**Hand-over after the visit to a builder of small assembly machines**

They need a pneumatic parallel gripper with two fingers, for robots and pick-and-place slides that handle small metal parts. With their sister plants it comes to 4,000 a year. It should be a mid-priced product: they pay for a tight guide, but they compare offers.

**Gripping**
- Each finger travels at least 7 mm. Both move together and centre the part within 0.2 mm.
- At 6 bar the two fingers together give at least 200 N closing and 180 N opening, since some parts are held from inside.
- The line's relief valve is set at 8 bar, and the gripper must work at that.
- No grip is needed when the air fails.
- Their fingers reach up to 60 mm below the finger screw. They want no play across the stroke or in tipping.
- Parts are pressed into fixtures with up to 150 N along the approach direction, while gripped.

**Room and mass**
- 65 mm along the stroke, at any finger position.
- 38 mm from the side mounting face to a guard in front.
- 75 mm from the top to the end of the finger mounts.
- Air fittings and the customer's fingers are not counted. Mass is at most 0.4 kg.

**What it must fit**
- Side plate: two M4 threads 40 mm apart, with 6 H7 seats for centring sleeves.
- Or a top plate: two M4 screws on a 41 × 16 mm diagonal, with the same sleeves and nothing standing above the joint.
- Existing fingers: one M6 screw midway between two 3 mm pins, which lie on a 12 × 8 mm diagonal.
- Two M5 air fittings, both on one end.
- Their round 4 mm magnetic switch, to report the finger position.

**Surroundings**
Dry assembly hall, 10 to 60 °C, some dust and small chips, no coolant.

The designer's answer:

## What the numbers ask for

The fingers need 200 N in a body that is shallow from front to back. The grip acts far below the guide. With the finger screw 16 mm under the middle of the guide, a 60 mm finger gives a 76 mm lever.

Load cases:
- **Grip at 8 bar:** about 160 N per jaw, so 160 × 0.076 = 12 Nm of tipping, plus what the drive adds by pushing above the guide's middle.
- **Pressing:** 150 N along the axis, on top of the grip.
- **One jaw blocked:** the whole piston force goes through one side of the drive.

Both directions need force and none is needed without air, so the cylinder is double-acting and has no spring.

## Fitting the force into 38 mm

| Choice | Taken | Weighed | Why it loses |
|---|---|---|---|
| Drive | One upright piston with a wedge | Two lying pistons with rack and pinion | 16 mm bores and three 2.5 mm walls need 39.5 mm. Only 35.8 mm is left above guide and finger mounts, and 33.6 mm in depth |
| Piston | Oval, 36 × 20 mm, 634 mm² | Round | With 5 mm walls and the switch holder, 23.6 mm fits: 437 mm², about 170 N with the same wedge |
| Jaws | Side by side, 48.5 mm long | In line | Two jaws and 16 mm of opening in 65 mm leave 24.5 mm each |
| Guide | Crossed rollers | Plain T-slots | At friction 0.1 the long finger cuts 240 N to 240 / (1 + 2 × 0.1 × 76 / 48.5) = 183 N, and a sliding fit has play |

The oval also keeps the piston from turning.

## One wedge for two jaws

The wedge has a slanted rib on each side, and the two ribs cross. Each runs in a slot in one jaw, so 7 mm of piston travel moves both jaws 8 mm in opposite directions. Straight flanks keep the force even.

The flanks lie 41.2° from the stroke. With greased friction of 0.1 (5.7°) and 25 N of assumed seal drag:
- **Closing:** (0.6 × 634 − 25) × tan 35.5° = 254 N.
- **Opening:** (0.6 × 584 − 25) × tan 35.5° = 232 N, because the 8 mm rod takes some area.

Bush and guide band cost a little more, so I count on 240 and 220 N. Closing gets the full piston face.

The crossed ribs twist the rod by 2 × 120 N × 5.4 mm = 1.3 Nm at 6 bar, and the other way on the return. A loose key would hammer, so the rod ends in a 6.02 mm square pressed into a 6 mm seat in the piston. A screw holds the two together.

Each jaw has a 20 mm lug in a 28 mm window of the guide housing. The window's ends stop the jaws after 8 mm. The piston then still has 0.3 mm to cover or roof, so the air holds the jaws firmly on their stops.

## Keeping long fingers tight

Six rows of 20 rollers, 1.5 mm thick, run in 90° tracks: two rows at each wall and two between the jaws. Both housing and jaws need hard, ground tracks, so both are case-hardening steel.

Rollers come in grades of 0.002 mm. Each gripper gets the grades that give 0.002 mm of preload a roller, so there is no adjusting strip to take up width.

Pressing sets the length of the rows. At 8 bar the grip alone would put up to 295 N on the worst roller in rows of 16, and tracks dent near 300 N. In rows of 20 it is at most 295 × 16 / 20 = 236 N, and their longer lever only helps. Pressing puts 75 N on each finger, up to 13 mm from its jaw's middle, and half of the rollers at the wall carry it:
- **Tipping:** 75 × 0.013 = 1 Nm on top of 12 Nm, or 236 / 12 = 20 N.
- **Thrust:** 75 × 1.41 / 20 = 5 N.
- **Roll about the wall's rows:** 75 × 9.7 / 8.5 × 1.41 / 10 = 12 N.

That makes 273 N. Rows of 16 would reach about 340 N.

One blocked jaw can take the grip of both: up to 2 × 236 = 472 N on the worst roller at 8 bar. That would dent the tracks, so the guide needs larger rollers or more rows.

The finger post is 18 × 7 mm. Where it joins its jaw only 8.2 mm of the width is connected: 160 N × 67 mm / 67 mm³ = 160 MPa, while the steel's core yields near 600 MPa. Fatigue at the sharp slit beside it has yet to be worked out. The post stands 4 mm inside the jaw's end, so the long jaw doesn't spread the finger mounts.

## Two sealed rooms in 24 mm

From the joint upwards: cover 5.5, gap 0.3, travel 7, piston 8.5, gap 0.3 and roof 2.4 mm.

The cover sits in a seat 0.8 mm wider all round than the bore. The piston's seal therefore passes the lower air passage untouched when the housing is lowered over it. The upper passage lies above the seal's highest position.

The cover has 0.15 mm of room under its shoulder, so the housings close on their joint faces. At 8 bar the roof pulls with 0.8 × 634 = 507 N, or 127 N for each of four M2.5 screws.

## Pieces and processes at 4,000 a year

| Piece | Material | Process | What it asks of the shape |
|---|---|---|---|
| Guide housing | 16MnCr5 | Investment cast, milled, case-hardened, ground, blackened | Drafted pockets, tracks open at both ends |
| Cylinder housing | 6061-T6 | Milled from bar, bore polished, hard anodised | Bore open to the joint, lead-ins for seals |
| Base jaw, 2 | 16MnCr5 | Milled from flat bar, case-hardened, ground, blackened | One shape for both, run-out hole in the slot |
| Wedge hook | 16MnCr5 | Turned, milled, case-hardened, ground, blackened | Undercut at the ribs' roots |
| Piston | 6061-T6 | Milled from bar, anodised | Grooves and rod seat cut in one holding |
| Cover | 6061-T6 | Milled from bar, anodised | Rim and bush seat cut in one holding |
| End plate, 4 | PA6-GF30 | Moulded | Thin plate, no undercuts |
| Sensor bracket | PA6-GF30 | Moulded | Draft, switch bed open at the back |
| Label | PET film | Die-cut | Round ends |

The cylinder housing is aluminium for its mass. In steel, its 26 cm³ would add about 134 g and break the 0.4 kg limit.

**Bought:** roller cages, seals, guide strip, lined bronze bush, magnets, dowels, centring sleeves and screws.

## Order of assembly

1. Press the dowels into the guide housing.
2. Lay both jaws on the greased wedge and put the three in from below.
3. Spring the walls 0.02 mm apart, slide in the cages, and screw on the end plates.
4. Lower the cover, with its seals and bush, over the rod.
5. Fit magnets, seals and band to the piston, start it on the square and draw it home with its screw.
6. Lower the cylinder housing onto the dowels and screw it down.
7. Add bracket, label and sleeves.

## Check against the brief

| Target | Verdict |
|---|---|
| 7 mm per finger | Met: 8 mm |
| Centring within 0.2 mm | To be tested. When closed, the play of bush and guide band lets the wedge shift by (0.015 + 0.04) / 8.35 × 13 + 0.015 = 0.10 mm, and the cover's 0.04 mm of play in its seat can double that to the whole 0.2 mm. The cover needs a closer seat first |
| 200 N closing, 180 N opening | Met by estimate when greased: about 240 and 220 N. With poor grease I estimate 200 and 185 N, which leaves almost no margin, so the grease and its renewal interval must be settled before release |
| Work at 8 bar | Open: one blocked jaw with a 60 mm finger can dent the tracks, so the guide must be strengthened. Then to be tested, with long fingers above all |
| 60 mm fingers | Open: I estimate up to 172 N on the worst roller at 6 bar and 236 N at 8 bar, but one blocked jaw can double that, to 344 N even at 6 bar, and tracks dent near 300 N. The guide must be strengthened, then tested |
| No play across the stroke or in tipping | Preloaded by design; to be tested |
| 150 N pressing while gripping | Not shown with 60 mm fingers: up to 273 N on the worst roller at 8 bar leaves 9% before the tracks dent, and the sum doesn't show the preload's share. To be worked out, then tested. At 6 bar, friction of 0.15 holds only 2 × 120 × 0.15 = 36 N, so the fingers need a shoulder above the part; the buyer must say whether theirs have one |
| 65 mm along the stroke | Met: 64.7 mm over the end plates' screws, at both ends of travel |
| 38 mm depth | Met: 34.4 mm with the bracket |
| 75 mm height | Met: 66 mm with the bracket, 63.2 mm without its break-off end |
| 0.4 kg | Met by estimate: about 0.38 kg |
| Plates, fingers, fittings, switch | Sizes met; the switch's response is to be tested. For a top plate, the bracket's upper end is broken off, and the switch with its cable must fit into the 18 mm above its stop, which stays open until the buyer gives its length |
| 10 to 60 °C, dust | To be tested. End plates cover the tracks' ends, but the channel is open below, and a guard for its 0.4 mm gaps isn't in the model yet |
| Mid price | Not costed; quotes for 4,000 a year are needed |

Trade-offs I accept:
- Worn tracks can only be taken up with a larger roller grade.
- Changing the rod seal means pulling the piston off its square.
- The cover can lift by its 0.15 mm when the lower room is vented, which halves the piston's end gap.
- The end plate's melt fronts meet beside its screw hole, in the thick pad.

design.py (build123d, millimetres) builds the pieces and their assembly, and ends with product, the parts list, where each made piece names the folder of its shop programs. Its other words: bodies: what moves as one, the first standing still; joins: how the copies of a body hold; joints: a tree, each at 0 in the pose drawn; holds_by: the pair that keeps a setting, or hand, or load; loose: taken away before the rest moves; flexible: thin and springy; stops: copies that meet at the end of a range; loops: pins that close a linkage; order: each copy with the way it comes from, and how far; show: about six seconds of the product at work; stands: false if it is held, hung or bolted down; mounted: what a wall, door or bench holds; along: threaded on before the wire is fixed; in_place: wound, tied or threaded where it sits; carries: the load of its use; yearly: how many are made in a year; spec: the ratings, loads, sizes and flows of such a product.

FILE: design.py
"""Pneumatic two-finger parallel gripper: an oval piston drives two roller-guided jaws through a wedge hook."""
from math import atan2, degrees, pi, sqrt

from build123d import *


# The large pieces have their origin in the middle of the joint between the two housings, at half stroke.
LENGTH, WIDTH = 58, 30
CORNER, EDGE = 0.5, 0.4  # chamfers on upright corners and on level edges
PITCH = {2: 0.4, 2.5: 0.45, 3: 0.5, 4: 0.7, 5: 0.8, 6: 1}  # metric coarse threads; blind ones run past their screw by the tap's lead or more

# Drive: wedge, tracks, bore and seals are greased; at 6 bar the jaws together close with about 240 N and open with about 220 N
STROKE, TRAVEL = 8, 7  # of each jaw, and of the piston
SLOPE = degrees(atan2(TRAVEL, STROKE))
BORE_L, BORE_W, ROOF_Z = 36, 20, 21.6  # blind, open toward the guide housing
PISTON_AREA = (BORE_L - BORE_W) * BORE_W + pi * BORE_W**2 / 4
END_GAP = 0.3  # left between the piston and the cover or roof when the jaws are on their stops
ROD_SIZE, PLAY = 8, 0.03
CORD, GLAND_W, GLAND_DEPTH = 1.5, 2, 1.2  # the cover's O-ring, squeezed 20%
QUAD, QUAD_W, QUAD_DEPTH, ROD_SEAL_BORE = 1.78, 2.2, 1.55, 7.65  # four-lobed rings that slide, squeezed 13%
LAND = 0.8  # beside a seal's groove
LEAD_IN = 0.7  # at 30 degrees, wherever a seal enters
LEAD_IN_R = LEAD_IN / sqrt(3)

# Cover: closes the bore from below, lies on the guide housing and carries the rod's bush and seal
SEAT, COVER_T, COVER_PLAY = 0.8, 5.5, 0.04  # its seat is wider than the bore, so the piston's seal passes the lower passage untouched
COVER_ROOM = 0.15  # under the seat's shoulder, so that the housings close on their joint faces and not on the cover
BUSH_D, BUSH_L, BUSH_PRESS = 10, 5, 0.03  # wrapped bush in a 10 H7 hole
BOSS_D, BOSS_TOP, ROD_HOLE = 14, BUSH_L + QUAD_W + LAND, 8.2
NOTCHES, NOTCH_D, NOTCH_FLOOR = [(14, -7), (-14, 7)], 6, GLAND_W + 2 * LAND  # let the air under the piston, either way round

# Cylinder housing
CYLINDER_H, SEAT_DEPTH = 24, COVER_T + COVER_ROOM
PORT, PORT_Y, PORT_Z = 5, -8.8, (3.7, 18.5)  # M5 for push-in fittings
PORT_THREAD, PORT_DEPTH = 5.8, 7
PASSAGE_D, PASSAGE_Y, PASSAGE_Z, PASSAGE_DEPTH = 1.6, -7.9, (4.4, 19.4), 17.5  # the upper one lies beyond the seal's path
LEVEL_GROOVE_Z, LEVEL_GROOVE_W, LEVEL_GROOVE_DEPTH = 18, 4.5, 0.3
SWITCH_X, SWITCH_GROOVE_W, SWITCH_GROOVE_DEPTH = 5.1, 4.2, 0.6
SPARE_HOLE = (-5.3, 12.8)
FRONT_THREAD, FRONT_DEPTH = 3.6, 4.2  # cut with a bottoming tap
BASE_HOLES, BASE_SEAT, BASE_THREAD, BASE_DEPTH = [(20.5, 8), (-20.5, -8)], 3, 12, 13.5  # M4 for mounting by the top face
SLEEVE_D, SLEEVE_L, SLEEVE_BORE, SLEEVE_PLAY = 6, 5, 4.2, 0.01  # centring sleeves for M4, half sunk in 6 H7 seats
TIE_SCREWS = [(x, y) for x in (-15, 15) for y in (-11.6, 11.6)]
SCREW_HOLE, TIE_HEAD_D, TIE_SEAT = 2.7, 4.8, 21.3
TIE_THREAD, TIE_DEPTH = 5.8, 7.2
DOWELS, DOWEL_D, DOWEL_L, DOWEL_DEPTH = [(-11.5, 12.6), (11.5, 12.6)], 2.5, 6, 4
DOWEL_PRESS, DOWEL_SLIP, DOWEL_SLOT, DOWEL_SINK = 2.49, 2.53, 2.8, 2.8  # the second dowel enters a slot

# Piston
PISTON_H, PISTON_GAP, CROWN_GAP = 8.5, 0.2, 0.8  # only its band and seal touch the bore
PISTON_Z = COVER_T + END_GAP + TRAVEL / 2
BAND_W, BAND_T, BAND_SPLIT, BAND_PLAY = 2.5, 1.5, 1, 0.04  # stock guide strip; with the bush it takes the wedge's side load
BAND_Z, BAND_GROOVE = QUAD_W + 2 * LAND, BAND_W + 0.1
NEST_D, NEST_DEPTH = BOSS_D + 0.6, BOSS_TOP - COVER_T  # room for the cover's boss
KEY_FLATS, KEY_DEPTH, KEY_R, KEY_LEAD = 6, 2.5, 0.85, 0.2  # seat for the rod's square, by which the oval keeps the wedge from turning
KEY_PRESS = 0.02  # the crossed ribs twist the rod to and fro at every stroke, so the square has no play
ROD_SEAT = NEST_DEPTH + KEY_DEPTH
PISTON_HOLE, PISTON_SINK = 3.2, 6.7
SCREW_SEAL_BORE, SCREW_SEAL_CORD, SCREW_SEAL_POCKET = 3, 1, (5.4, 0.8)  # O-ring on the rod's end, round the screw
MAGNETS, MAGNET_D, MAGNET_H, MAGNET_POCKET = [(SWITCH_X, -5.5), (-SWITCH_X, 5.5)], 4, 4, (4.1, 4.2)

# Guide housing
GUIDE_H, CHANNEL_W, CEILING = 24.5, 19.8, -7.9
WALL_BEVEL, WALL_CORNER, WALL_ROOT = 2, 0.3, 0.76
MOUTH_BEVEL, MOUTH_SPAN, MOUTH_R = 0.5, 15, 4.6  # runs out before the walls
MOUNT_D, MOUNT_SPAN, MOUNT_Z = 4.5, 40, -4.7  # clearance for M4 screws
MOUNTS = [(way * MOUNT_SPAN / 2, MOUNT_Z) for way in (1, -1)]  # each with a sleeve's seat in the rear face
POCKETS, POCKET_PITCH, POCKET_W, POCKET_TOP = 4, 12, 8.5, -11.1
POCKET_DEPTH, POCKET_DRAFT, POCKET_R, POCKET_FILLET = 1.9, 12, 2.5, 0.5
LABEL_L, LABEL_W, LABEL_Z, LABEL_DEPTH, LABEL_T, LABEL_GAP = 17.6, 6.6, -5.4, 0.3, 0.25, 0.15
WINDOW_L, WINDOW_W, WINDOW_R = 28, 19, 2.5  # its ends stop the jaws

# Crossed-roller tracks: 90 degree Vs for 1.5 mm roller cages
TRACK_MID, TRACK_SPAN, GAP = -15.6, 8.5, 0.4
OUTER_TRACKS = (TRACK_MID + TRACK_SPAN / 2, TRACK_MID - TRACK_SPAN / 2)
INNER_TRACKS = (-16.4, -20.3)  # between the jaws, under the wedge
TRACK_Y = (CHANNEL_W - GAP) / 2
TRACKS = [(y, z) for y in (-TRACK_Y, TRACK_Y) for z in OUTER_TRACKS] + [(0, z) for z in INNER_TRACKS]
JAW_TRACKS = [(y, z) for y, z in TRACKS if y <= 0]
ROLLER_D, ROLLER_L, ROLLER_PITCH, ROLLERS = 1.5, 1.4, 2, 20
CAGE_L, CAGE_W, CAGE_T = 40.4, 3.8, 0.2  # stock cage strip
PRELOAD = 0.002  # housing and jaws are gauged over their tracks, and each gripper gets the roller grades that give this
TRACK_D = ROLLER_D - PRELOAD
VEE = TRACK_D / sqrt(2)  # from the middle of a roller to the root of its track
RUN_IN_D = 2.4  # 60 degree cones at the ends of the jaws' tracks lead the rollers in
RELIEF_W, RELIEF_DEPTH = 0.4, 0.1  # slit at each root for the grinding wheel

# Base jaw
JAW_L, JAW_TOP, JAW_BOTTOM = 48.5, -8.2, -24.6
JAW_INNER, JAW_OUTER = GAP / 2, CHANNEL_W / 2 - GAP
POST_T, POST_W, POST_TOP, POST_END, POST_BEVEL, POST_ROOT = 7, 18, -25.1, -39.2, 0.6, 0.76
POST_RELIEF = 0.6  # slit where the post's shoulder meets the bar
POST_INSET = 4  # from the jaw's end, so that the long jaws don't spread the finger mounts
FINGER_THREAD, FINGER_Z, PIN_D = 6, -31.7, 3  # M6 and two 3 H7 holes for the fingers
PINS = [(6, FINGER_Z + 4), (-6, FINGER_Z - 4)]
END_SCREW_Y, END_THREAD, END_DEPTH = 4.2, 6.2, 7.5
LUG_L, LUG_TOP, LUG_OUTER, LUG_BEVEL = WINDOW_L - STROKE, -0.4, 8.9, 2  # rises into the window and keeps the rib in its slot
BAY_L, BAY_FLOOR, BAY_R, CHEEK_Y = 22, -14.2, 2.5, 4.25  # clear of the wedge's head all round
SLOT_W, SLOT_Y, LIP_X, LIP_Z = 3.5, 6.8, 4.2, -2.5
SLOT_END, RUN_OUT_D = 7.8, 4  # the slot ends in a wider hole, where the grinding pin runs out

# Wedge hook
HEAD_L, HEAD_T, HEAD_H, HEAD_Z = 10, 8, 6.4, -7
RIB_L, RIB_Y, RIB_W = 4.4, 6.5, SLOT_W - PLAY
UNDERCUT_W, UNDERCUT = 0.5, 0.15  # round each rib's root: the wheel runs out in it, and the slot's edge lies over it
ROD_D, ROD_TOP, KEY_H = ROD_SIZE - PLAY, PISTON_Z + ROD_SEAT, KEY_DEPTH + 0.2
SPIGOT_D, SPIGOT_FLATS = 7.35, KEY_FLATS + KEY_PRESS  # the corners pass the rod seal; the flats are ground, and run out below the piston's seat
NECK_D, NECK_L = 7.5, 0.8
ROD_THREAD, ROD_DEPTH = 8.3, 9.8

# End plate, one at each end of each jaw
PLATE_T, PLATE_H, PLATE_GAP, PAD_T, PAD_H = 0.8, 14.8, 0.2, 0.8, 4.6
EAR_W, EAR_TIP, EAR_H = 1.4, 0.3, 0.55
EJECTOR_D, EJECTOR_SPAN, EJECTOR_DEPTH = 2.5, 10.4, 0.05
PIP_D, PIP_L, PIP_SPAN, PIP_HOLE = 1.5, 1, 10, (1.6, 1.8)  # two pips in the jaw's end keep the plate square; the holes have room for the gate's stub

# Sensor bracket, in the coordinates of the housing's front face
BRACKET_X, BRACKET_Z, STEP_X = (1.7, 12.1), (4.4, 26.8), 8.4
BRACKET_T, FLANGE_T, DRAFT, BRACKET_R = 4.4, 2.2, 3, 0.3
HOLE_X, HOLE_D, SCALLOP_D = 9.9, 2.2, 4.4
BRACKET_SCREWS_Z, FREE_HOLES_Z = (8.6, 18.4), (14.8, 24.7)
SIGHT_W, SIGHTS = 1.6, [(9.4, 5.8), (18.4, 3.1)]  # windows: height of the middle, length
GUSSET_T, GUSSETS_Z = 0.8, (11.7, 21.6)
NOTCH_Z, NOTCH_DEPTH = 22.6, 0.6
DIMPLE_D, DIMPLE_DEPTH = 1.6, 0.35
TAB_L, TAB_W = 4, 4.2  # sits in the level groove
SWITCH_D, SWITCH_GRIP, END_WALL = 4, 0.2, 1.3  # bed that clamps a 4 mm magnetic switch in the groove

UP = (Align.CENTER, Align.CENTER, Align.MIN)
DOWN = (Align.CENTER, Align.CENTER, Align.MAX)
FRONT = Plane.XZ.offset(WIDTH / 2)
REAR = Plane((0, WIDTH / 2, 0), x_dir=(-1, 0, 0), z_dir=(0, 1, 0))


def blind(d, depth):
    Cylinder(d / 2, depth, align=DOWN, mode=Mode.SUBTRACT)


def countersink(d):
    Cone(0, d / 2, d / 2, align=DOWN, mode=Mode.SUBTRACT)


def tapped(size, thread, depth):
    blind(size, thread)
    blind(size - PITCH[size], depth)
    countersink(1.1 * size)


def oval(inset=0):
    """The cylinder's section, smaller by inset all round."""
    SlotOverall(BORE_L - 2 * inset, BORE_W - 2 * inset)


def gland(z, width, inset):
    """A groove round an oval, from z up, with its root so far inside the bore."""
    with BuildSketch(Plane.XY.offset(z)) as ring:
        oval(-SEAT)
        SlotOverall(BORE_L - 2 * inset, BORE_W - 2 * inset, mode=Mode.SUBTRACT)
    extrude(ring.sketch, width, mode=Mode.SUBTRACT)


def track():
    """The room that a row of rollers needs, in section."""
    Rectangle(TRACK_D, TRACK_D, rotation=45, mode=Mode.SUBTRACT)
    Rectangle(2 * (VEE + RELIEF_DEPTH), RELIEF_W, mode=Mode.SUBTRACT)


def pockets():
    """The four cast pockets of each wall."""
    with BuildSketch(FRONT) as mouths:
        with Locations((0, POCKET_TOP)), GridLocations(POCKET_PITCH, 0, POCKETS, 1):
            RectangleRounded(POCKET_W, GUIDE_H, POCKET_R, align=(Align.CENTER, Align.MAX))
    with BuildPart() as cores:
        extrude(mouths.sketch, -POCKET_DEPTH, taper=POCKET_DRAFT)
        fillet(cores.faces().group_by(Axis.Y)[-1].edges(), POCKET_FILLET)
        extrude(mouths.sketch, 1)
        mirror(about=Plane.XZ)  # the rear wall's are alike
    return cores.part


def make_cylinder_housing():
    with BuildPart() as p:
        Box(LENGTH, WIDTH, CYLINDER_H, align=UP)
        chamfer(p.edges().filter_by(Axis.Z), CORNER)
        chamfer(p.faces().filter_by(Axis.Z).edges(), EDGE)
        for inset, start, end in ((-SEAT, 0, SEAT_DEPTH), (0, SEAT_DEPTH, ROOF_Z)):  # the cover's seat and the bore
            with BuildSketch(Plane.XY.offset(start)):
                oval(inset)
            extrude(amount=end - start, mode=Mode.SUBTRACT)
            with BuildSketch(Plane.XY.offset(start)):
                oval(inset - LEAD_IN_R)
            extrude(amount=LEAD_IN, taper=30, mode=Mode.SUBTRACT)
        with Locations(Plane.XY.offset(CYLINDER_H)):
            with Locations(TIE_SCREWS):
                blind(TIE_HEAD_D, CYLINDER_H - TIE_SEAT)
                blind(SCREW_HOLE, CYLINDER_H)
            with Locations(BASE_HOLES):
                blind(SLEEVE_D, BASE_SEAT)
                tapped(4, BASE_THREAD, BASE_DEPTH)
        with BuildSketch():
            with Locations(DOWELS[0]):
                Circle(DOWEL_SLIP / 2)
            with Locations(DOWELS[1]):
                SlotOverall(DOWEL_SLOT, DOWEL_SLIP)
        extrude(amount=DOWEL_DEPTH, mode=Mode.SUBTRACT)
        with Locations(Plane.YZ.offset(LENGTH / 2)):
            with Locations([(PORT_Y, z) for z in PORT_Z]):
                tapped(PORT, PORT_THREAD, PORT_DEPTH)
            with Locations([(PASSAGE_Y, z) for z in PASSAGE_Z]):
                blind(PASSAGE_D, PASSAGE_DEPTH)
        with Locations(FRONT):
            with Locations((0, LEVEL_GROOVE_Z)):
                Box(LENGTH, LEVEL_GROOVE_W, LEVEL_GROOVE_DEPTH, align=DOWN, mode=Mode.SUBTRACT)
            with Locations((SWITCH_X, CYLINDER_H / 2)):
                Box(SWITCH_GROOVE_W, CYLINDER_H, SWITCH_GROOVE_DEPTH, align=DOWN, mode=Mode.SUBTRACT)
            with Locations(SPARE_HOLE, *[(HOLE_X, z) for z in BRACKET_SCREWS_Z]):
                tapped(2, FRONT_THREAD, FRONT_DEPTH)
    return p.part


def make_guide_housing():
    with BuildPart() as p:
        with BuildSketch(Plane.YZ) as section:
            Rectangle(WIDTH, GUIDE_H, align=(Align.CENTER, Align.MAX))
            with Locations((0, CEILING)):
                Rectangle(CHANNEL_W, GUIDE_H, align=(Align.CENTER, Align.MAX), mode=Mode.SUBTRACT)
            chamfer(section.vertices().group_by(Axis.Y)[0], WALL_BEVEL)
            fillet(section.vertices().group_by(Axis.Y)[-2], WALL_ROOT)
            with Locations([(y, z) for y in (-TRACK_Y, TRACK_Y) for z in OUTER_TRACKS]):
                track()
        extrude(amount=LENGTH / 2, both=True)
        with BuildSketch() as plan:
            Rectangle(LENGTH, WIDTH)
            chamfer(plan.vertices(), CORNER)
        extrude(amount=-GUIDE_H, mode=Mode.INTERSECT)
        with BuildSketch(Plane.XY.offset(CEILING)):  # broken edges at both ends of the channel
            with GridLocations(LENGTH, CHANNEL_W, 2, 2):
                RegularPolygon(WALL_CORNER, 4)
        extrude(amount=-GUIDE_H, mode=Mode.SUBTRACT)
        with BuildSketch(Plane.XY.offset(CEILING)), GridLocations(LENGTH + 2 * (MOUTH_R - MOUTH_BEVEL), 0, 2, 1):
            SlotCenterToCenter(MOUTH_SPAN, 2 * MOUTH_R, rotation=90)
        extrude(amount=2 * MOUTH_BEVEL, taper=45, mode=Mode.SUBTRACT)
        add(pockets(), mode=Mode.SUBTRACT)
        with BuildSketch():
            RectangleRounded(WINDOW_L, WINDOW_W, WINDOW_R)
        extrude(amount=CEILING, mode=Mode.SUBTRACT)
        with Locations(REAR), Locations(MOUNTS):
            blind(MOUNT_D, WIDTH)
            blind(SLEEVE_D, SLEEVE_L / 2)
        with BuildSketch(FRONT), Locations((0, LABEL_Z)):
            SlotOverall(LABEL_L, LABEL_W)
        extrude(amount=-LABEL_DEPTH, mode=Mode.SUBTRACT)
        with Locations(TIE_SCREWS):
            tapped(2.5, TIE_THREAD, TIE_DEPTH)
        with Locations(DOWELS):
            blind(DOWEL_PRESS, DOWEL_DEPTH)
            countersink(DOWEL_SINK)
    return p.part


def make_base_jaw():
    """The front jaw, with its post at -x. The rear jaw is the same piece turned about z."""
    post_x = POST_INSET + (POST_T - JAW_L) / 2
    with BuildPart() as p:
        with Locations((0, 0, JAW_BOTTOM)):
            Box(LENGTH, WIDTH, JAW_TOP - JAW_BOTTOM, align=UP)
        with BuildSketch(Plane.XY.offset(JAW_BOTTOM)) as post:
            with Locations((post_x, 0)):
                Rectangle(POST_T, POST_W)
            chamfer(post.vertices(), POST_BEVEL)
        extrude(amount=POST_END - JAW_BOTTOM)
        chamfer(p.edges().group_by(Axis.Z)[0], POST_BEVEL)
        fillet(p.faces().filter_by(Axis.Z).sort_by(Axis.Z)[1].inner_wires()[0].edges(), POST_ROOT)
        with BuildSketch(Plane.YZ):  # section of bar and post
            Polygon((-JAW_OUTER, POST_END), (POST_W / 2, POST_END), (POST_W / 2, POST_TOP), (-JAW_INNER, POST_TOP), (-JAW_INNER, JAW_TOP),
                    (-JAW_OUTER, JAW_TOP), align=None)
            with Locations(JAW_TRACKS):
                track()
            with Locations((-JAW_INNER, POST_TOP)):
                Rectangle(POST_RELIEF, RELIEF_W, align=(Align.MAX, Align.MIN), mode=Mode.SUBTRACT)
        extrude(amount=JAW_L / 2, both=True, mode=Mode.INTERSECT)
        ends = p.faces().sort_by(Axis.X)
        chamfer([end.edges().sort_by(Axis.Z)[0] for end in (ends[0], ends[-1])], POST_BEVEL)
        with BuildSketch(Plane.XY.offset(JAW_TOP)) as lug:
            with Locations((0, -LUG_OUTER)):
                Rectangle(LUG_L, LUG_OUTER - CHEEK_Y, align=(Align.CENTER, Align.MIN))
            chamfer(lug.vertices().group_by(Axis.Y)[0], LUG_BEVEL)
        extrude(amount=LUG_TOP - JAW_TOP)
        with BuildSketch(Plane.XZ), Locations((0, BAY_FLOOR)):
            RectangleRounded(BAY_L, GUIDE_H, BAY_R, align=(Align.CENTER, Align.MIN))
        extrude(amount=CHEEK_Y, mode=Mode.SUBTRACT)
        with BuildSketch(Plane.XZ):  # slanted slot for the wedge's rib, with blunted lips
            with Locations(Location((0, HEAD_Z), SLOPE)), Locations((-SLOT_END, 0)):
                Rectangle(JAW_L, SLOT_W, align=(Align.MIN, Align.CENTER))
                Circle(RUN_OUT_D / 2)
            with Locations((LIP_X, LIP_Z)):
                Rectangle(LUG_L, SLOT_W, align=Align.MIN)
        extrude(amount=SLOT_Y, mode=Mode.SUBTRACT)
        for face in (Plane.YZ.offset(post_x + POST_T / 2), Plane((post_x - POST_T / 2, 0, 0), x_dir=(0, 1, 0), z_dir=(-1, 0, 0))):
            way = face.z_dir.X
            with Locations(face):
                with Locations((0, way * FINGER_Z)):
                    tapped(FINGER_THREAD, POST_T, POST_T)
                with Locations([(y, way * z) for y, z in PINS]):
                    blind(PIN_D, POST_T)
                    countersink(1.1 * PIN_D)
        for way in (1, -1):
            with Locations(Location((way * JAW_L / 2, -END_SCREW_Y, TRACK_MID), (0, way * 90, 0))):
                tapped(2.5, END_THREAD, END_DEPTH)
                with GridLocations(PIP_SPAN, 0, 2, 1):
                    blind(*PIP_HOLE)
            with Locations([Location((way * JAW_L / 2, y, z), (0, way * 90, 0)) for y, z in JAW_TRACKS]):
                Cone(0, RUN_IN_D / 2, RUN_IN_D / 2 * sqrt(3), align=DOWN, mode=Mode.SUBTRACT)
    return p.part


def make_wedge_hook():
    head_top, shoulder = HEAD_Z + HEAD_H / 2, ROD_TOP - KEY_H
    with BuildPart() as p:
        with BuildSketch(Plane.XZ):  # the rod, from its neck up
            Polygon((0, head_top), (NECK_D / 2, head_top), (NECK_D / 2, head_top + NECK_L), (ROD_D / 2, head_top + NECK_L),
                    (ROD_D / 2, shoulder - LEAD_IN), (SPIGOT_D / 2, shoulder), (SPIGOT_D / 2, ROD_TOP), (0, ROD_TOP), align=None)
        revolve(axis=Axis.Z)
        with Locations((0, 0, ROD_TOP)):
            tapped(3, ROD_THREAD, ROD_DEPTH)
            with PolarLocations((SPIGOT_FLATS + ROD_SIZE) / 2, 4):
                Box(ROD_SIZE, ROD_SIZE, KEY_H, align=DOWN, mode=Mode.SUBTRACT)
        with Locations((0, 0, HEAD_Z)):
            Box(HEAD_L, HEAD_T, HEAD_H)
        for side in (1, -1):  # the ribs cross: one for each jaw
            for width, start in ((RIB_W - 2 * UNDERCUT, HEAD_T / 2), (RIB_W, HEAD_T / 2 + UNDERCUT_W)):
                with BuildSketch(Plane.XZ.offset(side * start)), Locations((0, HEAD_Z)):
                    SlotCenterToCenter(RIB_L, width, rotation=side * SLOPE)
                extrude(amount=side * (RIB_Y - start))
    return p.part

def make_piston():
    with BuildPart() as p:
        for gap, height in ((PISTON_GAP, BAND_Z), (CROWN_GAP, PISTON_H)):
            with BuildSketch():
                oval(gap)
            extrude(amount=height)
        chamfer(p.faces().sort_by(Axis.Z)[-1].edges(), EDGE)
        gland(LAND, QUAD_W, QUAD_DEPTH)
        gland(BAND_Z, BAND_GROOVE, BAND_T + BAND_PLAY)
        Cylinder(NEST_D / 2, NEST_DEPTH, align=UP, mode=Mode.SUBTRACT)
        with BuildSketch():
            RectangleRounded(KEY_FLATS, KEY_FLATS, KEY_R)
        extrude(amount=ROD_SEAT, mode=Mode.SUBTRACT)
        chamfer(p.faces().filter_by(Axis.Z).filter_by_position(Axis.Z, NEST_DEPTH, NEST_DEPTH)[0].inner_wires()[0].edges(), KEY_LEAD)
        with Locations(Location((0, 0, ROD_SEAT), (180, 0, 0))):
            blind(*SCREW_SEAL_POCKET)
        with Locations(Plane.XY.offset(PISTON_H)):
            blind(PISTON_HOLE, PISTON_H)
            countersink(PISTON_SINK)
            with Locations(MAGNETS):
                blind(*MAGNET_POCKET)
    return p.part

def make_cover():
    with BuildPart() as p:
        with BuildSketch():
            oval(COVER_PLAY - SEAT)
        extrude(amount=COVER_T)
        gland(LAND, GLAND_W, GLAND_DEPTH - SEAT)
        with Locations(Plane.XY.offset(COVER_T)), Locations(NOTCHES):
            blind(NOTCH_D, COVER_T - NOTCH_FLOOR)
        Cylinder(BOSS_D / 2, BOSS_TOP, align=UP)
        Hole(ROD_HOLE / 2)
        Cylinder(BUSH_D / 2, BUSH_L, align=UP, mode=Mode.SUBTRACT)
        with Locations((0, 0, BUSH_L)):
            Cylinder(ROD_SIZE / 2 + QUAD_DEPTH, QUAD_W, align=UP, mode=Mode.SUBTRACT)
    return p.part


def make_end_plate():
    """Lies on z = 0 with its screw at the origin; the ears, at +x, reach into the wall's tracks and stop the cages."""
    inner, outer = PLATE_GAP - END_SCREW_Y, CHANNEL_W / 2 - PLATE_GAP - END_SCREW_Y
    with BuildPart() as p:
        with BuildSketch() as outline:
            with Locations((inner, 0)):
                Rectangle(outer - inner, PLATE_H, align=(Align.MIN, Align.CENTER))
            fillet(outline.vertices().group_by(Axis.X)[-1], WALL_ROOT)
            with Locations((outer, 0)), GridLocations(0, TRACK_SPAN, 1, 2):
                Polygon((0, -EAR_W / 2), (EAR_H, -EAR_TIP / 2), (EAR_H, EAR_TIP / 2), (0, EAR_W / 2), align=None)
        extrude(amount=PLATE_T)
        with Locations((inner, 0, 0)):
            Box(outer - inner, PAD_H, PLATE_T + PAD_T, align=(Align.MIN, Align.CENTER, Align.MIN))
        Hole(SCREW_HOLE / 2)
        with Locations((0, 0, PLATE_T)), GridLocations(0, EJECTOR_SPAN, 1, 2):
            blind(EJECTOR_D, EJECTOR_DEPTH)
        with GridLocations(0, PIP_SPAN, 1, 2):
            Cylinder(PIP_D / 2, PIP_L, align=DOWN)
    return p.part


def moulded_block(right, height):
    """One level of the bracket, with draft and rounded edges."""
    with BuildPart() as block:
        with BuildSketch(), Locations((BRACKET_X[0], BRACKET_Z[0])):
            Rectangle(right - BRACKET_X[0], BRACKET_Z[1] - BRACKET_Z[0], align=Align.MIN)
        extrude(amount=height, taper=DRAFT)
        fillet(block.edges() - block.edges().group_by(Axis.Z)[0], BRACKET_R)
    return block.part


def switch_bed(length=30):
    """The channel in the bracket's back, open at the top."""
    with BuildPart() as bed:
        with BuildSketch(Plane.XZ.offset(-BRACKET_Z[0] - END_WALL)), Locations((SWITCH_X, 0)):
            SlotOverall(2 * (SWITCH_D - SWITCH_GROOVE_DEPTH - SWITCH_GRIP), SWITCH_D, rotation=90)
        extrude(amount=-length)
    return bed.part


def make_sensor_bracket():
    """Lies with its back on z = 0; y runs up the housing."""
    (left, right), (bottom, top) = BRACKET_X, BRACKET_Z
    holes = [(HOLE_X, z) for z in BRACKET_SCREWS_Z + FREE_HOLES_Z]
    root, toe = STEP_X - 2 * BRACKET_R, right - 1.5 * BRACKET_R  # of the gussets
    with BuildPart() as p:
        add(moulded_block(STEP_X, BRACKET_T))
        add(moulded_block(right, FLANGE_T))
        with BuildSketch(Plane.XY.offset(FLANGE_T)), Locations(holes):  # room for the screw heads
            Circle(SCALLOP_D / 2)
        extrude(amount=BRACKET_T - FLANGE_T, mode=Mode.SUBTRACT)
        for z in GUSSETS_Z:
            with BuildSketch(Plane.XZ.offset(-z)):
                Polygon((root, FLANGE_T), (toe, FLANGE_T), (root, BRACKET_T), align=None)
            extrude(amount=GUSSET_T / 2, both=True)
        with Locations((HOLE_X, LEVEL_GROOVE_Z)):
            Box(TAB_L, TAB_W, LEVEL_GROOVE_DEPTH, align=DOWN)
        with Locations(holes):
            Hole(HOLE_D / 2)
        add(switch_bed(), mode=Mode.SUBTRACT)
        with BuildSketch():
            for z, length in SIGHTS:
                with Locations((SWITCH_X, z)):
                    SlotOverall(length, SIGHT_W, rotation=90)
        extrude(amount=BRACKET_T, mode=Mode.SUBTRACT)
        with BuildSketch(Plane.YZ), Locations((NOTCH_Z, BRACKET_T)):  # notch round the top end
            RegularPolygon(NOTCH_DEPTH, 4)
        extrude(amount=right, mode=Mode.SUBTRACT)
        with BuildSketch(), Locations((left, NOTCH_Z), (right, NOTCH_Z)):
            RegularPolygon(NOTCH_DEPTH, 4)
        extrude(amount=BRACKET_T, mode=Mode.SUBTRACT)
        with Locations(Plane.XZ.offset(-bottom)), Locations((SWITCH_X, BRACKET_T / 2)):
            blind(DIMPLE_D, DIMPLE_DEPTH)
    return p.part


def make_label():
    with BuildPart() as p:
        with BuildSketch():
            SlotOverall(LABEL_L - 2 * LABEL_GAP, LABEL_W - 2 * LABEL_GAP)
        extrude(amount=LABEL_T)
    return p.part


def make_roller_cage():
    with BuildPart() as p:
        Box(CAGE_L, CAGE_T, CAGE_W)
        for k in range(ROLLERS):
            with Locations(((k - (ROLLERS - 1) / 2) * ROLLER_PITCH, 0)):
                Cylinder(ROLLER_D / 2, ROLLER_L, rotation=(45 * (-1) ** k, 0, 0))
    return p.part


def make_ring(width, cord, straight=0, lobed=False):
    """An O-ring or a four-lobed ring of that inside width; with straight, as it lies in an oval groove."""
    with BuildSketch() as path:
        if straight:
            SlotCenterToCenter(straight, width + cord)
        else:
            Circle((width + cord) / 2)
    with BuildPart() as p:
        with BuildSketch(path.wire() ^ 0):
            Circle(cord * (0.4 if lobed else 0.5))
            if lobed:
                with GridLocations(0.56 * cord, 0.56 * cord, 2, 2):
                    Circle(0.22 * cord)
        sweep(path=path.wire())
    return p.part


def make_guide_band():
    with BuildPart() as p:
        with BuildSketch():
            oval(BAND_PLAY)
        extrude(amount=BAND_W)
        with BuildSketch():
            oval(BAND_PLAY + BAND_T)
            Rectangle(BAND_SPLIT, BORE_W, align=(Align.CENTER, Align.MIN))
        extrude(amount=BAND_W, mode=Mode.SUBTRACT)
    return p.part


def make_tube(d, bore, length):
    with BuildPart() as p:
        add(make_pin(d, length))
        Hole(bore / 2)
    return p.part


def socket(key, z, depth):
    """A hexagon socket with a chamfered mouth, down from z."""
    with Locations((0, 0, z)):
        countersink(1.2 * key)
    with BuildSketch(Plane.XY.offset(z)) as hexagon:
        RegularPolygon(key / 2, 6, major_radius=False, rotation=30)
    extrude(hexagon.sketch, -depth, mode=Mode.SUBTRACT)


def make_cap_screw(d, length, head, key):
    with BuildPart() as p:
        Cylinder(head / 2, d, align=UP)
        fillet(p.edges().sort_by(Axis.Z)[-1], d / 10)
        Cylinder(d / 2, length, align=DOWN)
        socket(key, d, 0.55 * d)
    return p.part


def make_countersunk_screw(d, length, head, key):
    with BuildPart() as p:
        Cone(d / 2, head / 2, (head - d) / 2, align=DOWN)
        Cylinder(d / 2, length, align=DOWN)
        socket(key, 0, 0.44 * d)
    return p.part


def make_pin(d, length):
    with BuildPart() as p:
        Cylinder(d / 2, length, align=UP)
        chamfer(p.edges().filter_by(GeomType.CIRCLE), 0.2)
    return p.part


JOINT_Z = -POST_END  # height of the housing joint over the ends of the posts

if __name__ == "__main__":
    home = Location((0, 0, JOINT_Z))
    front = home * FRONT.location
    sides = [home, home * Rot(Z=180)]
    jaw_ends = [side * Plane((way * JAW_L / 2, -END_SCREW_Y, TRACK_MID), x_dir=(0, -1, 0), z_dir=(way, 0, 0)).location for side in sides for way in (1, -1)]
    jaw, plate, cage = make_base_jaw(), make_end_plate(), make_roller_cage()
    piston, straight = home * Pos(Z=PISTON_Z), BORE_L - BORE_W
    assembly = Compound(children=[
        home * make_guide_housing(),  # Guide housing-1
        home * make_cylinder_housing(),  # Cylinder housing-1
        *[side * jaw for side in sides],  # Base jaw
        home * make_wedge_hook(),  # Wedge hook-1
        piston * make_piston(),  # Piston-1
        home * make_cover(),  # Cover-1
        *[end * plate for end in jaw_ends],  # End plate
        front * make_sensor_bracket(),  # Sensor bracket-1
        front * Pos(0, LABEL_Z, -LABEL_DEPTH) * make_label(),  # Label-1
        *[home * Pos(0, y, z) * cage for y, z in TRACKS],  # Roller cage
        piston * Pos(Z=LAND + QUAD_W / 2) * make_ring(BORE_W - QUAD_DEPTH - QUAD, QUAD, straight, lobed=True),  # Piston seal-1
        piston * Pos(Z=BAND_Z) * make_guide_band(),  # Guide band-1
        piston * Pos(Z=ROD_SEAT + SCREW_SEAL_POCKET[1] / 2) * make_ring(SCREW_SEAL_BORE, SCREW_SEAL_CORD),  # Screw seal-1
        home * Pos(Z=LAND + GLAND_W / 2) * make_ring(BORE_W + 2 * SEAT - GLAND_DEPTH - CORD, CORD, straight),  # Cover seal-1
        home * Pos(Z=BUSH_L + QUAD_W / 2) * make_ring(ROD_SEAL_BORE, QUAD, lobed=True),  # Rod seal-1
        home * make_tube(BUSH_D + BUSH_PRESS, ROD_SIZE, BUSH_L),  # Rod bush-1
        *[piston * Pos(x, y, PISTON_H - MAGNET_POCKET[1]) * make_pin(MAGNET_D, MAGNET_H) for x, y in MAGNETS],  # Magnet
        *[home * Pos(x, y, -DOWEL_L / 2) * make_pin(DOWEL_D, DOWEL_L) for x, y in DOWELS],  # Dowel
        *[home * REAR.location * Pos(x, z, -SLEEVE_L / 2) * make_tube(SLEEVE_D - SLEEVE_PLAY, SLEEVE_BORE, SLEEVE_L) for x, z in MOUNTS],  # Centring sleeve
        piston * Pos(Z=PISTON_H) * make_countersunk_screw(3, 10, PISTON_SINK, 2),  # Piston screw-1
        *[home * Pos(x, y, TIE_SEAT) * make_cap_screw(2.5, 25, 4.5, 2) for x, y in TIE_SCREWS],  # Housing screw
        *[end * Pos(Z=PLATE_T + PAD_T) * make_cap_screw(2.5, 6, 4.5, 2) for end in jaw_ends],  # End plate screw
        *[front * Pos(HOLE_X, z, FLANGE_T) * make_cap_screw(2, 5, 3.8, 1.5) for z in BRACKET_SCREWS_Z],  # Bracket screw
    ])


def copies(name, *numbers):
    return [f"{name}-{n}" for n in numbers]


SIDES = (("left", 1), ("right", -1))
CAGES = range(1, len(TRACKS) + 1)
# An end plate meets the strip of a cage at the wall, and the last roller of a cage between the jaws.
FLOAT = {n: (JAW_L - (CAGE_L if y else (ROLLERS - 1) * ROLLER_PITCH + ROLLER_D)) / 2 for n, (y, _) in zip(CAGES, TRACKS)}
STEEL, ALUMINIUM = "case-hardening steel 16MnCr5", "aluminium 6061-T6"
product = {
    "name": "Pneumatic parallel gripper",
    "yearly": 4000,
    "pieces": {
        "Guide housing": {"folder": "guide_housing", "material": STEEL, "finish": "blackened steel"},
        "Cylinder housing": {"folder": "cylinder_housing", "material": ALUMINIUM, "finish": "#cdbb96 hard anodised aluminium"},
        "Base jaw": {"folder": "base_jaw", "material": STEEL, "finish": "blackened steel"},
        "Wedge hook": {"folder": "wedge_hook", "material": STEEL, "finish": "blackened steel"},
        "Piston": {"folder": "piston", "material": ALUMINIUM, "finish": "anodised aluminium"},
        "Cover": {"folder": "cover", "material": ALUMINIUM, "finish": "anodised aluminium"},
        "End plate": {"folder": "end_plate", "material": "PA6-GF30", "finish": "black plastic"},
        "Sensor bracket": {"folder": "sensor_bracket", "material": "PA6-GF30", "finish": "black plastic"},
        "Label": {"folder": "label", "material": "PET", "finish": "#06467a plastic"},
        "Roller cage": {"bought": f"crossed roller cage, {ROLLERS} rollers of 1.5 mm at {ROLLER_PITCH} mm pitch, graded 1.490 to 1.510 in steps of 0.002",
                        "material": "bearing steel 100Cr6", "finish": "steel"},
        "Piston seal": {"bought": "X-ring 26.7x1.78 NBR 70", "material": "rubber NBR", "finish": "black rubber"},
        "Rod seal": {"bought": "X-ring 7.65x1.78 NBR 70", "material": "rubber NBR", "finish": "black rubber"},
        "Cover seal": {"bought": "O-ring 29x1.5 NBR 70", "material": "rubber NBR", "finish": "black rubber"},
        "Screw seal": {"bought": "ORING 3x1", "material": "rubber NBR"},
        "Guide band": {"bought": "guide strip 2.5x1.5, bronze-filled PTFE, cut to length", "material": "PTFE", "finish": "brown plastic", "flexible": True},
        "Rod bush": {"bought": "wrapped plain bush 8x10x5, PTFE-lined bronze", "material": "phosphor bronze", "finish": "bronze"},
        "Centring sleeve": {"bought": "centring sleeve 6 h6 x 5 for M4", "material": "stainless steel 420", "finish": "steel"},
        "Magnet": {"bought": "MAGNET 4x4"},
        "Dowel": {"bought": "ISO2338 2.5x6"},
        "Piston screw": {"bought": "ISO10642 M3x10"},
        "Housing screw": {"bought": "ISO4762 M2.5x25"},
        "End plate screw": {"bought": "ISO4762 M2.5x6", "finish": "stainless steel"},
        "Bracket screw": {"bought": "ISO4762 M2x5", "finish": "stainless steel"},
    },
    "bodies": {
        "housing": ["Guide housing-1"],
        "piston": ["Piston-1", "Wedge hook-1", "Piston seal-1", "Guide band-1", "Screw seal-1", "Piston screw-1", *copies("Magnet", 1, 2)],
        "left jaw": ["Base jaw-1", *copies("End plate", 1, 2), *copies("End plate screw", 1, 2)],
        "right jaw": ["Base jaw-2", *copies("End plate", 3, 4), *copies("End plate screw", 3, 4)],
        **{f"cage {n}": copies("Roller cage", n) for n in CAGES},
        **{f"sleeve {n}": copies("Centring sleeve", n) for n in (1, 2)},
    },
    "joins": [["Label-1", "Guide housing-1", "glue"], ["Rod bush-1", "Cover-1", "press"], ["Piston-1", "Wedge hook-1", "press"],
              *[[magnet, "Piston-1", "glue"] for magnet in copies("Magnet", 1, 2)],
              *[[dowel, "Guide housing-1", "press"] for dowel in copies("Dowel", 1, 2)]],
    "joints": [
        {"name": "piston", "type": "slide", "on": "housing", "moves": "piston", "at": [0, 0, JOINT_Z], "axis": [0, 0, -1],
         "range": [-TRAVEL / 2, TRAVEL / 2], "holds_by": ["Piston seal-1", "Cylinder housing-1"]},
        *[{"name": f"{side} jaw", "type": "slide", "on": "housing", "moves": f"{side} jaw", "at": [0, -way * TRACK_Y, JOINT_Z + TRACK_MID],
           "axis": [way, 0, 0], "range": [-STROKE / 2, STROKE / 2]} for side, way in SIDES],
        *[{"name": f"cage {n}", "type": "slide", "on": "housing", "moves": f"cage {n}", "at": [0, y, JOINT_Z + z], "axis": [1, 0, 0],
           "range": [-FLOAT[n], FLOAT[n]]} for n, (y, z) in enumerate(TRACKS, 1)],
        # The sleeves stick in the seats of whichever face the gripper is mounted by.
        *[{"name": f"sleeve {n}", "type": "slide", "on": "housing", "moves": f"sleeve {n}", "at": [-x, WIDTH / 2, JOINT_Z + z], "axis": [0, 1, 0],
           "range": [0, SLEEVE_L], "loose": True} for n, (x, z) in enumerate(MOUNTS, 1)],
    ],
    "loops": [{"between": [f"{side} jaw", "piston"], "type": "slot", "at": [0, -way * (CHEEK_Y + RIB_Y) / 2, JOINT_Z + HEAD_Z], "axis": [0, 1, 0], "along": [way * STROKE, 0, TRAVEL]}
              for side, way in SIDES],
    "stops": [*[{"joint": joint, "at": way * run / 2, "between": [f"Base jaw-{n}", "Guide housing-1"]}
                for joint, run, n in (("piston", TRAVEL, 1), ("left jaw", STROKE, 1), ("right jaw", STROKE, 2)) for way in (1, -1)],
              *[{"joint": f"cage {n}", "at": way * FLOAT[n], "between": [f"Roller cage-{n}", f"End plate-{plate}"]}
                for n in CAGES for way, plate in zip((1, -1), (4, 3) if n in (3, 4) else (1, 2))]],
    "order": [
        {"put": ["Guide housing-1"]},
        {"put": copies("Dowel", 1, 2), "from": [0, 0, 1], "travel": 10},
        {"group": "jaws", "steps": [{"put": ["Wedge hook-1"]},
                                    {"put": ["Base jaw-1"], "from": [0, -1, 0], "travel": 25},
                                    {"put": ["Base jaw-2"], "from": [0, 1, 0], "travel": 25}]},
        {"put": ["@jaws"], "from": [0, 0, -1], "travel": 40},
        # A fixture holds the jaws and springs the walls 0.02 apart, so that the cages slide in free of their preload.
        *[{"put": copies("Roller cage", n), "from": [1, 0, 0], "travel": 54} for n in CAGES],
        *[{"put": copies(name, n), "from": [way, 0, 0], "travel": 12} for n, way in ((1, 1), (4, 1), (2, -1), (3, -1)) for name in ("End plate", "End plate screw")],
        {"group": "cover", "steps": [{"put": ["Cover-1"]}, {"put": ["Rod seal-1", "Cover seal-1"], "from": [0, 0, -1], "travel": 10},
                                     {"put": ["Rod bush-1"], "from": [0, 0, -1], "travel": 8}]},
        {"put": ["@cover"], "from": [0, 0, 1], "travel": 18},
        {"group": "piston", "steps": [{"put": ["Piston-1"]}, {"put": copies("Magnet", 1, 2), "from": [0, 0, 1], "travel": 8},
                                      {"put": ["Piston seal-1", "Screw seal-1"], "from": [0, 0, -1], "travel": 8},
                                      {"put": ["Guide band-1"], "in_place": "wound"}]},
        # The piston is started on the rod's greased square, and its screw draws it home.
        {"put": ["@piston"], "from": [0, 0, 1], "travel": 10},
        {"put": ["Piston screw-1"], "from": [0, 0, 1], "travel": 15},
        {"put": ["Cylinder housing-1"], "from": [0, 0, 1], "travel": 22},
        {"put": copies("Housing screw", 1, 2, 3, 4), "from": [0, 0, 1], "travel": 35},
        {"put": ["Sensor bracket-1", "Label-1"], "from": [0, -1, 0], "travel": 10},
        {"put": copies("Bracket screw", 1, 2), "from": [0, -1, 0], "travel": 10},
        {"put": copies("Centring sleeve", 1, 2), "from": [0, 1, 0], "travel": 8},
    ],
    "show": [{"move": {"piston": way * TRAVEL / 2, **{f"cage {n}": (way if n < 3 else -way) * STROKE / 4 for n in CAGES[:4]}}, "seconds": 1.2}
             for way in (-1, 1, -1, 1, 0)],
    "carries": [{"on": [jaw], "newtons": 200} for jaw in copies("Base jaw", 1, 2)],
    "spec": {
        "size": [LENGTH, None, None],
        "grams": 380,
        "mates": [["Cylinder housing-1", "M5"], ["Cylinder housing-1", "M4"], ["Base jaw-1", "M6"], ["Base jaw-2", "M6"], ["Guide housing-1", f"holes {MOUNT_SPAN}"]],
        # Each jaw takes half of the piston's force at 6 bar.
        "work": [{"drive": "piston", "by": "fluid", "out": f"{side} jaw", "travel": STROKE, "newtons": 215 / 2, "rated": round(0.6 * PISTON_AREA / 2)} for side, _ in SIDES],
        "loads": [{"in": "Cylinder housing-1", "bar": 8},
                  {"on": "Base jaw-1", "newtons": 160, "way": [-1, 0, 0], "at": [POST_INSET + POST_T - JAW_L / 2, 0, JOINT_Z + FINGER_Z]}],  # the grip at 8 bar
        "flows": [{"of": "air", "bar": 8, "in": [LENGTH / 2 - 1, PORT_Y, JOINT_Z + z], "out": [BOSS_D / 2 + 3, 0, JOINT_Z + room], "bore": 1.5}
                  for z, room in zip(PORT_Z, (COVER_T + END_GAP / 2, ROOF_Z - END_GAP / 2))],
    },
    "stands": False,
    "mounted": ["Guide housing-1"],  # by two M4 screws of the machine, through the cross holes and the sleeves
}
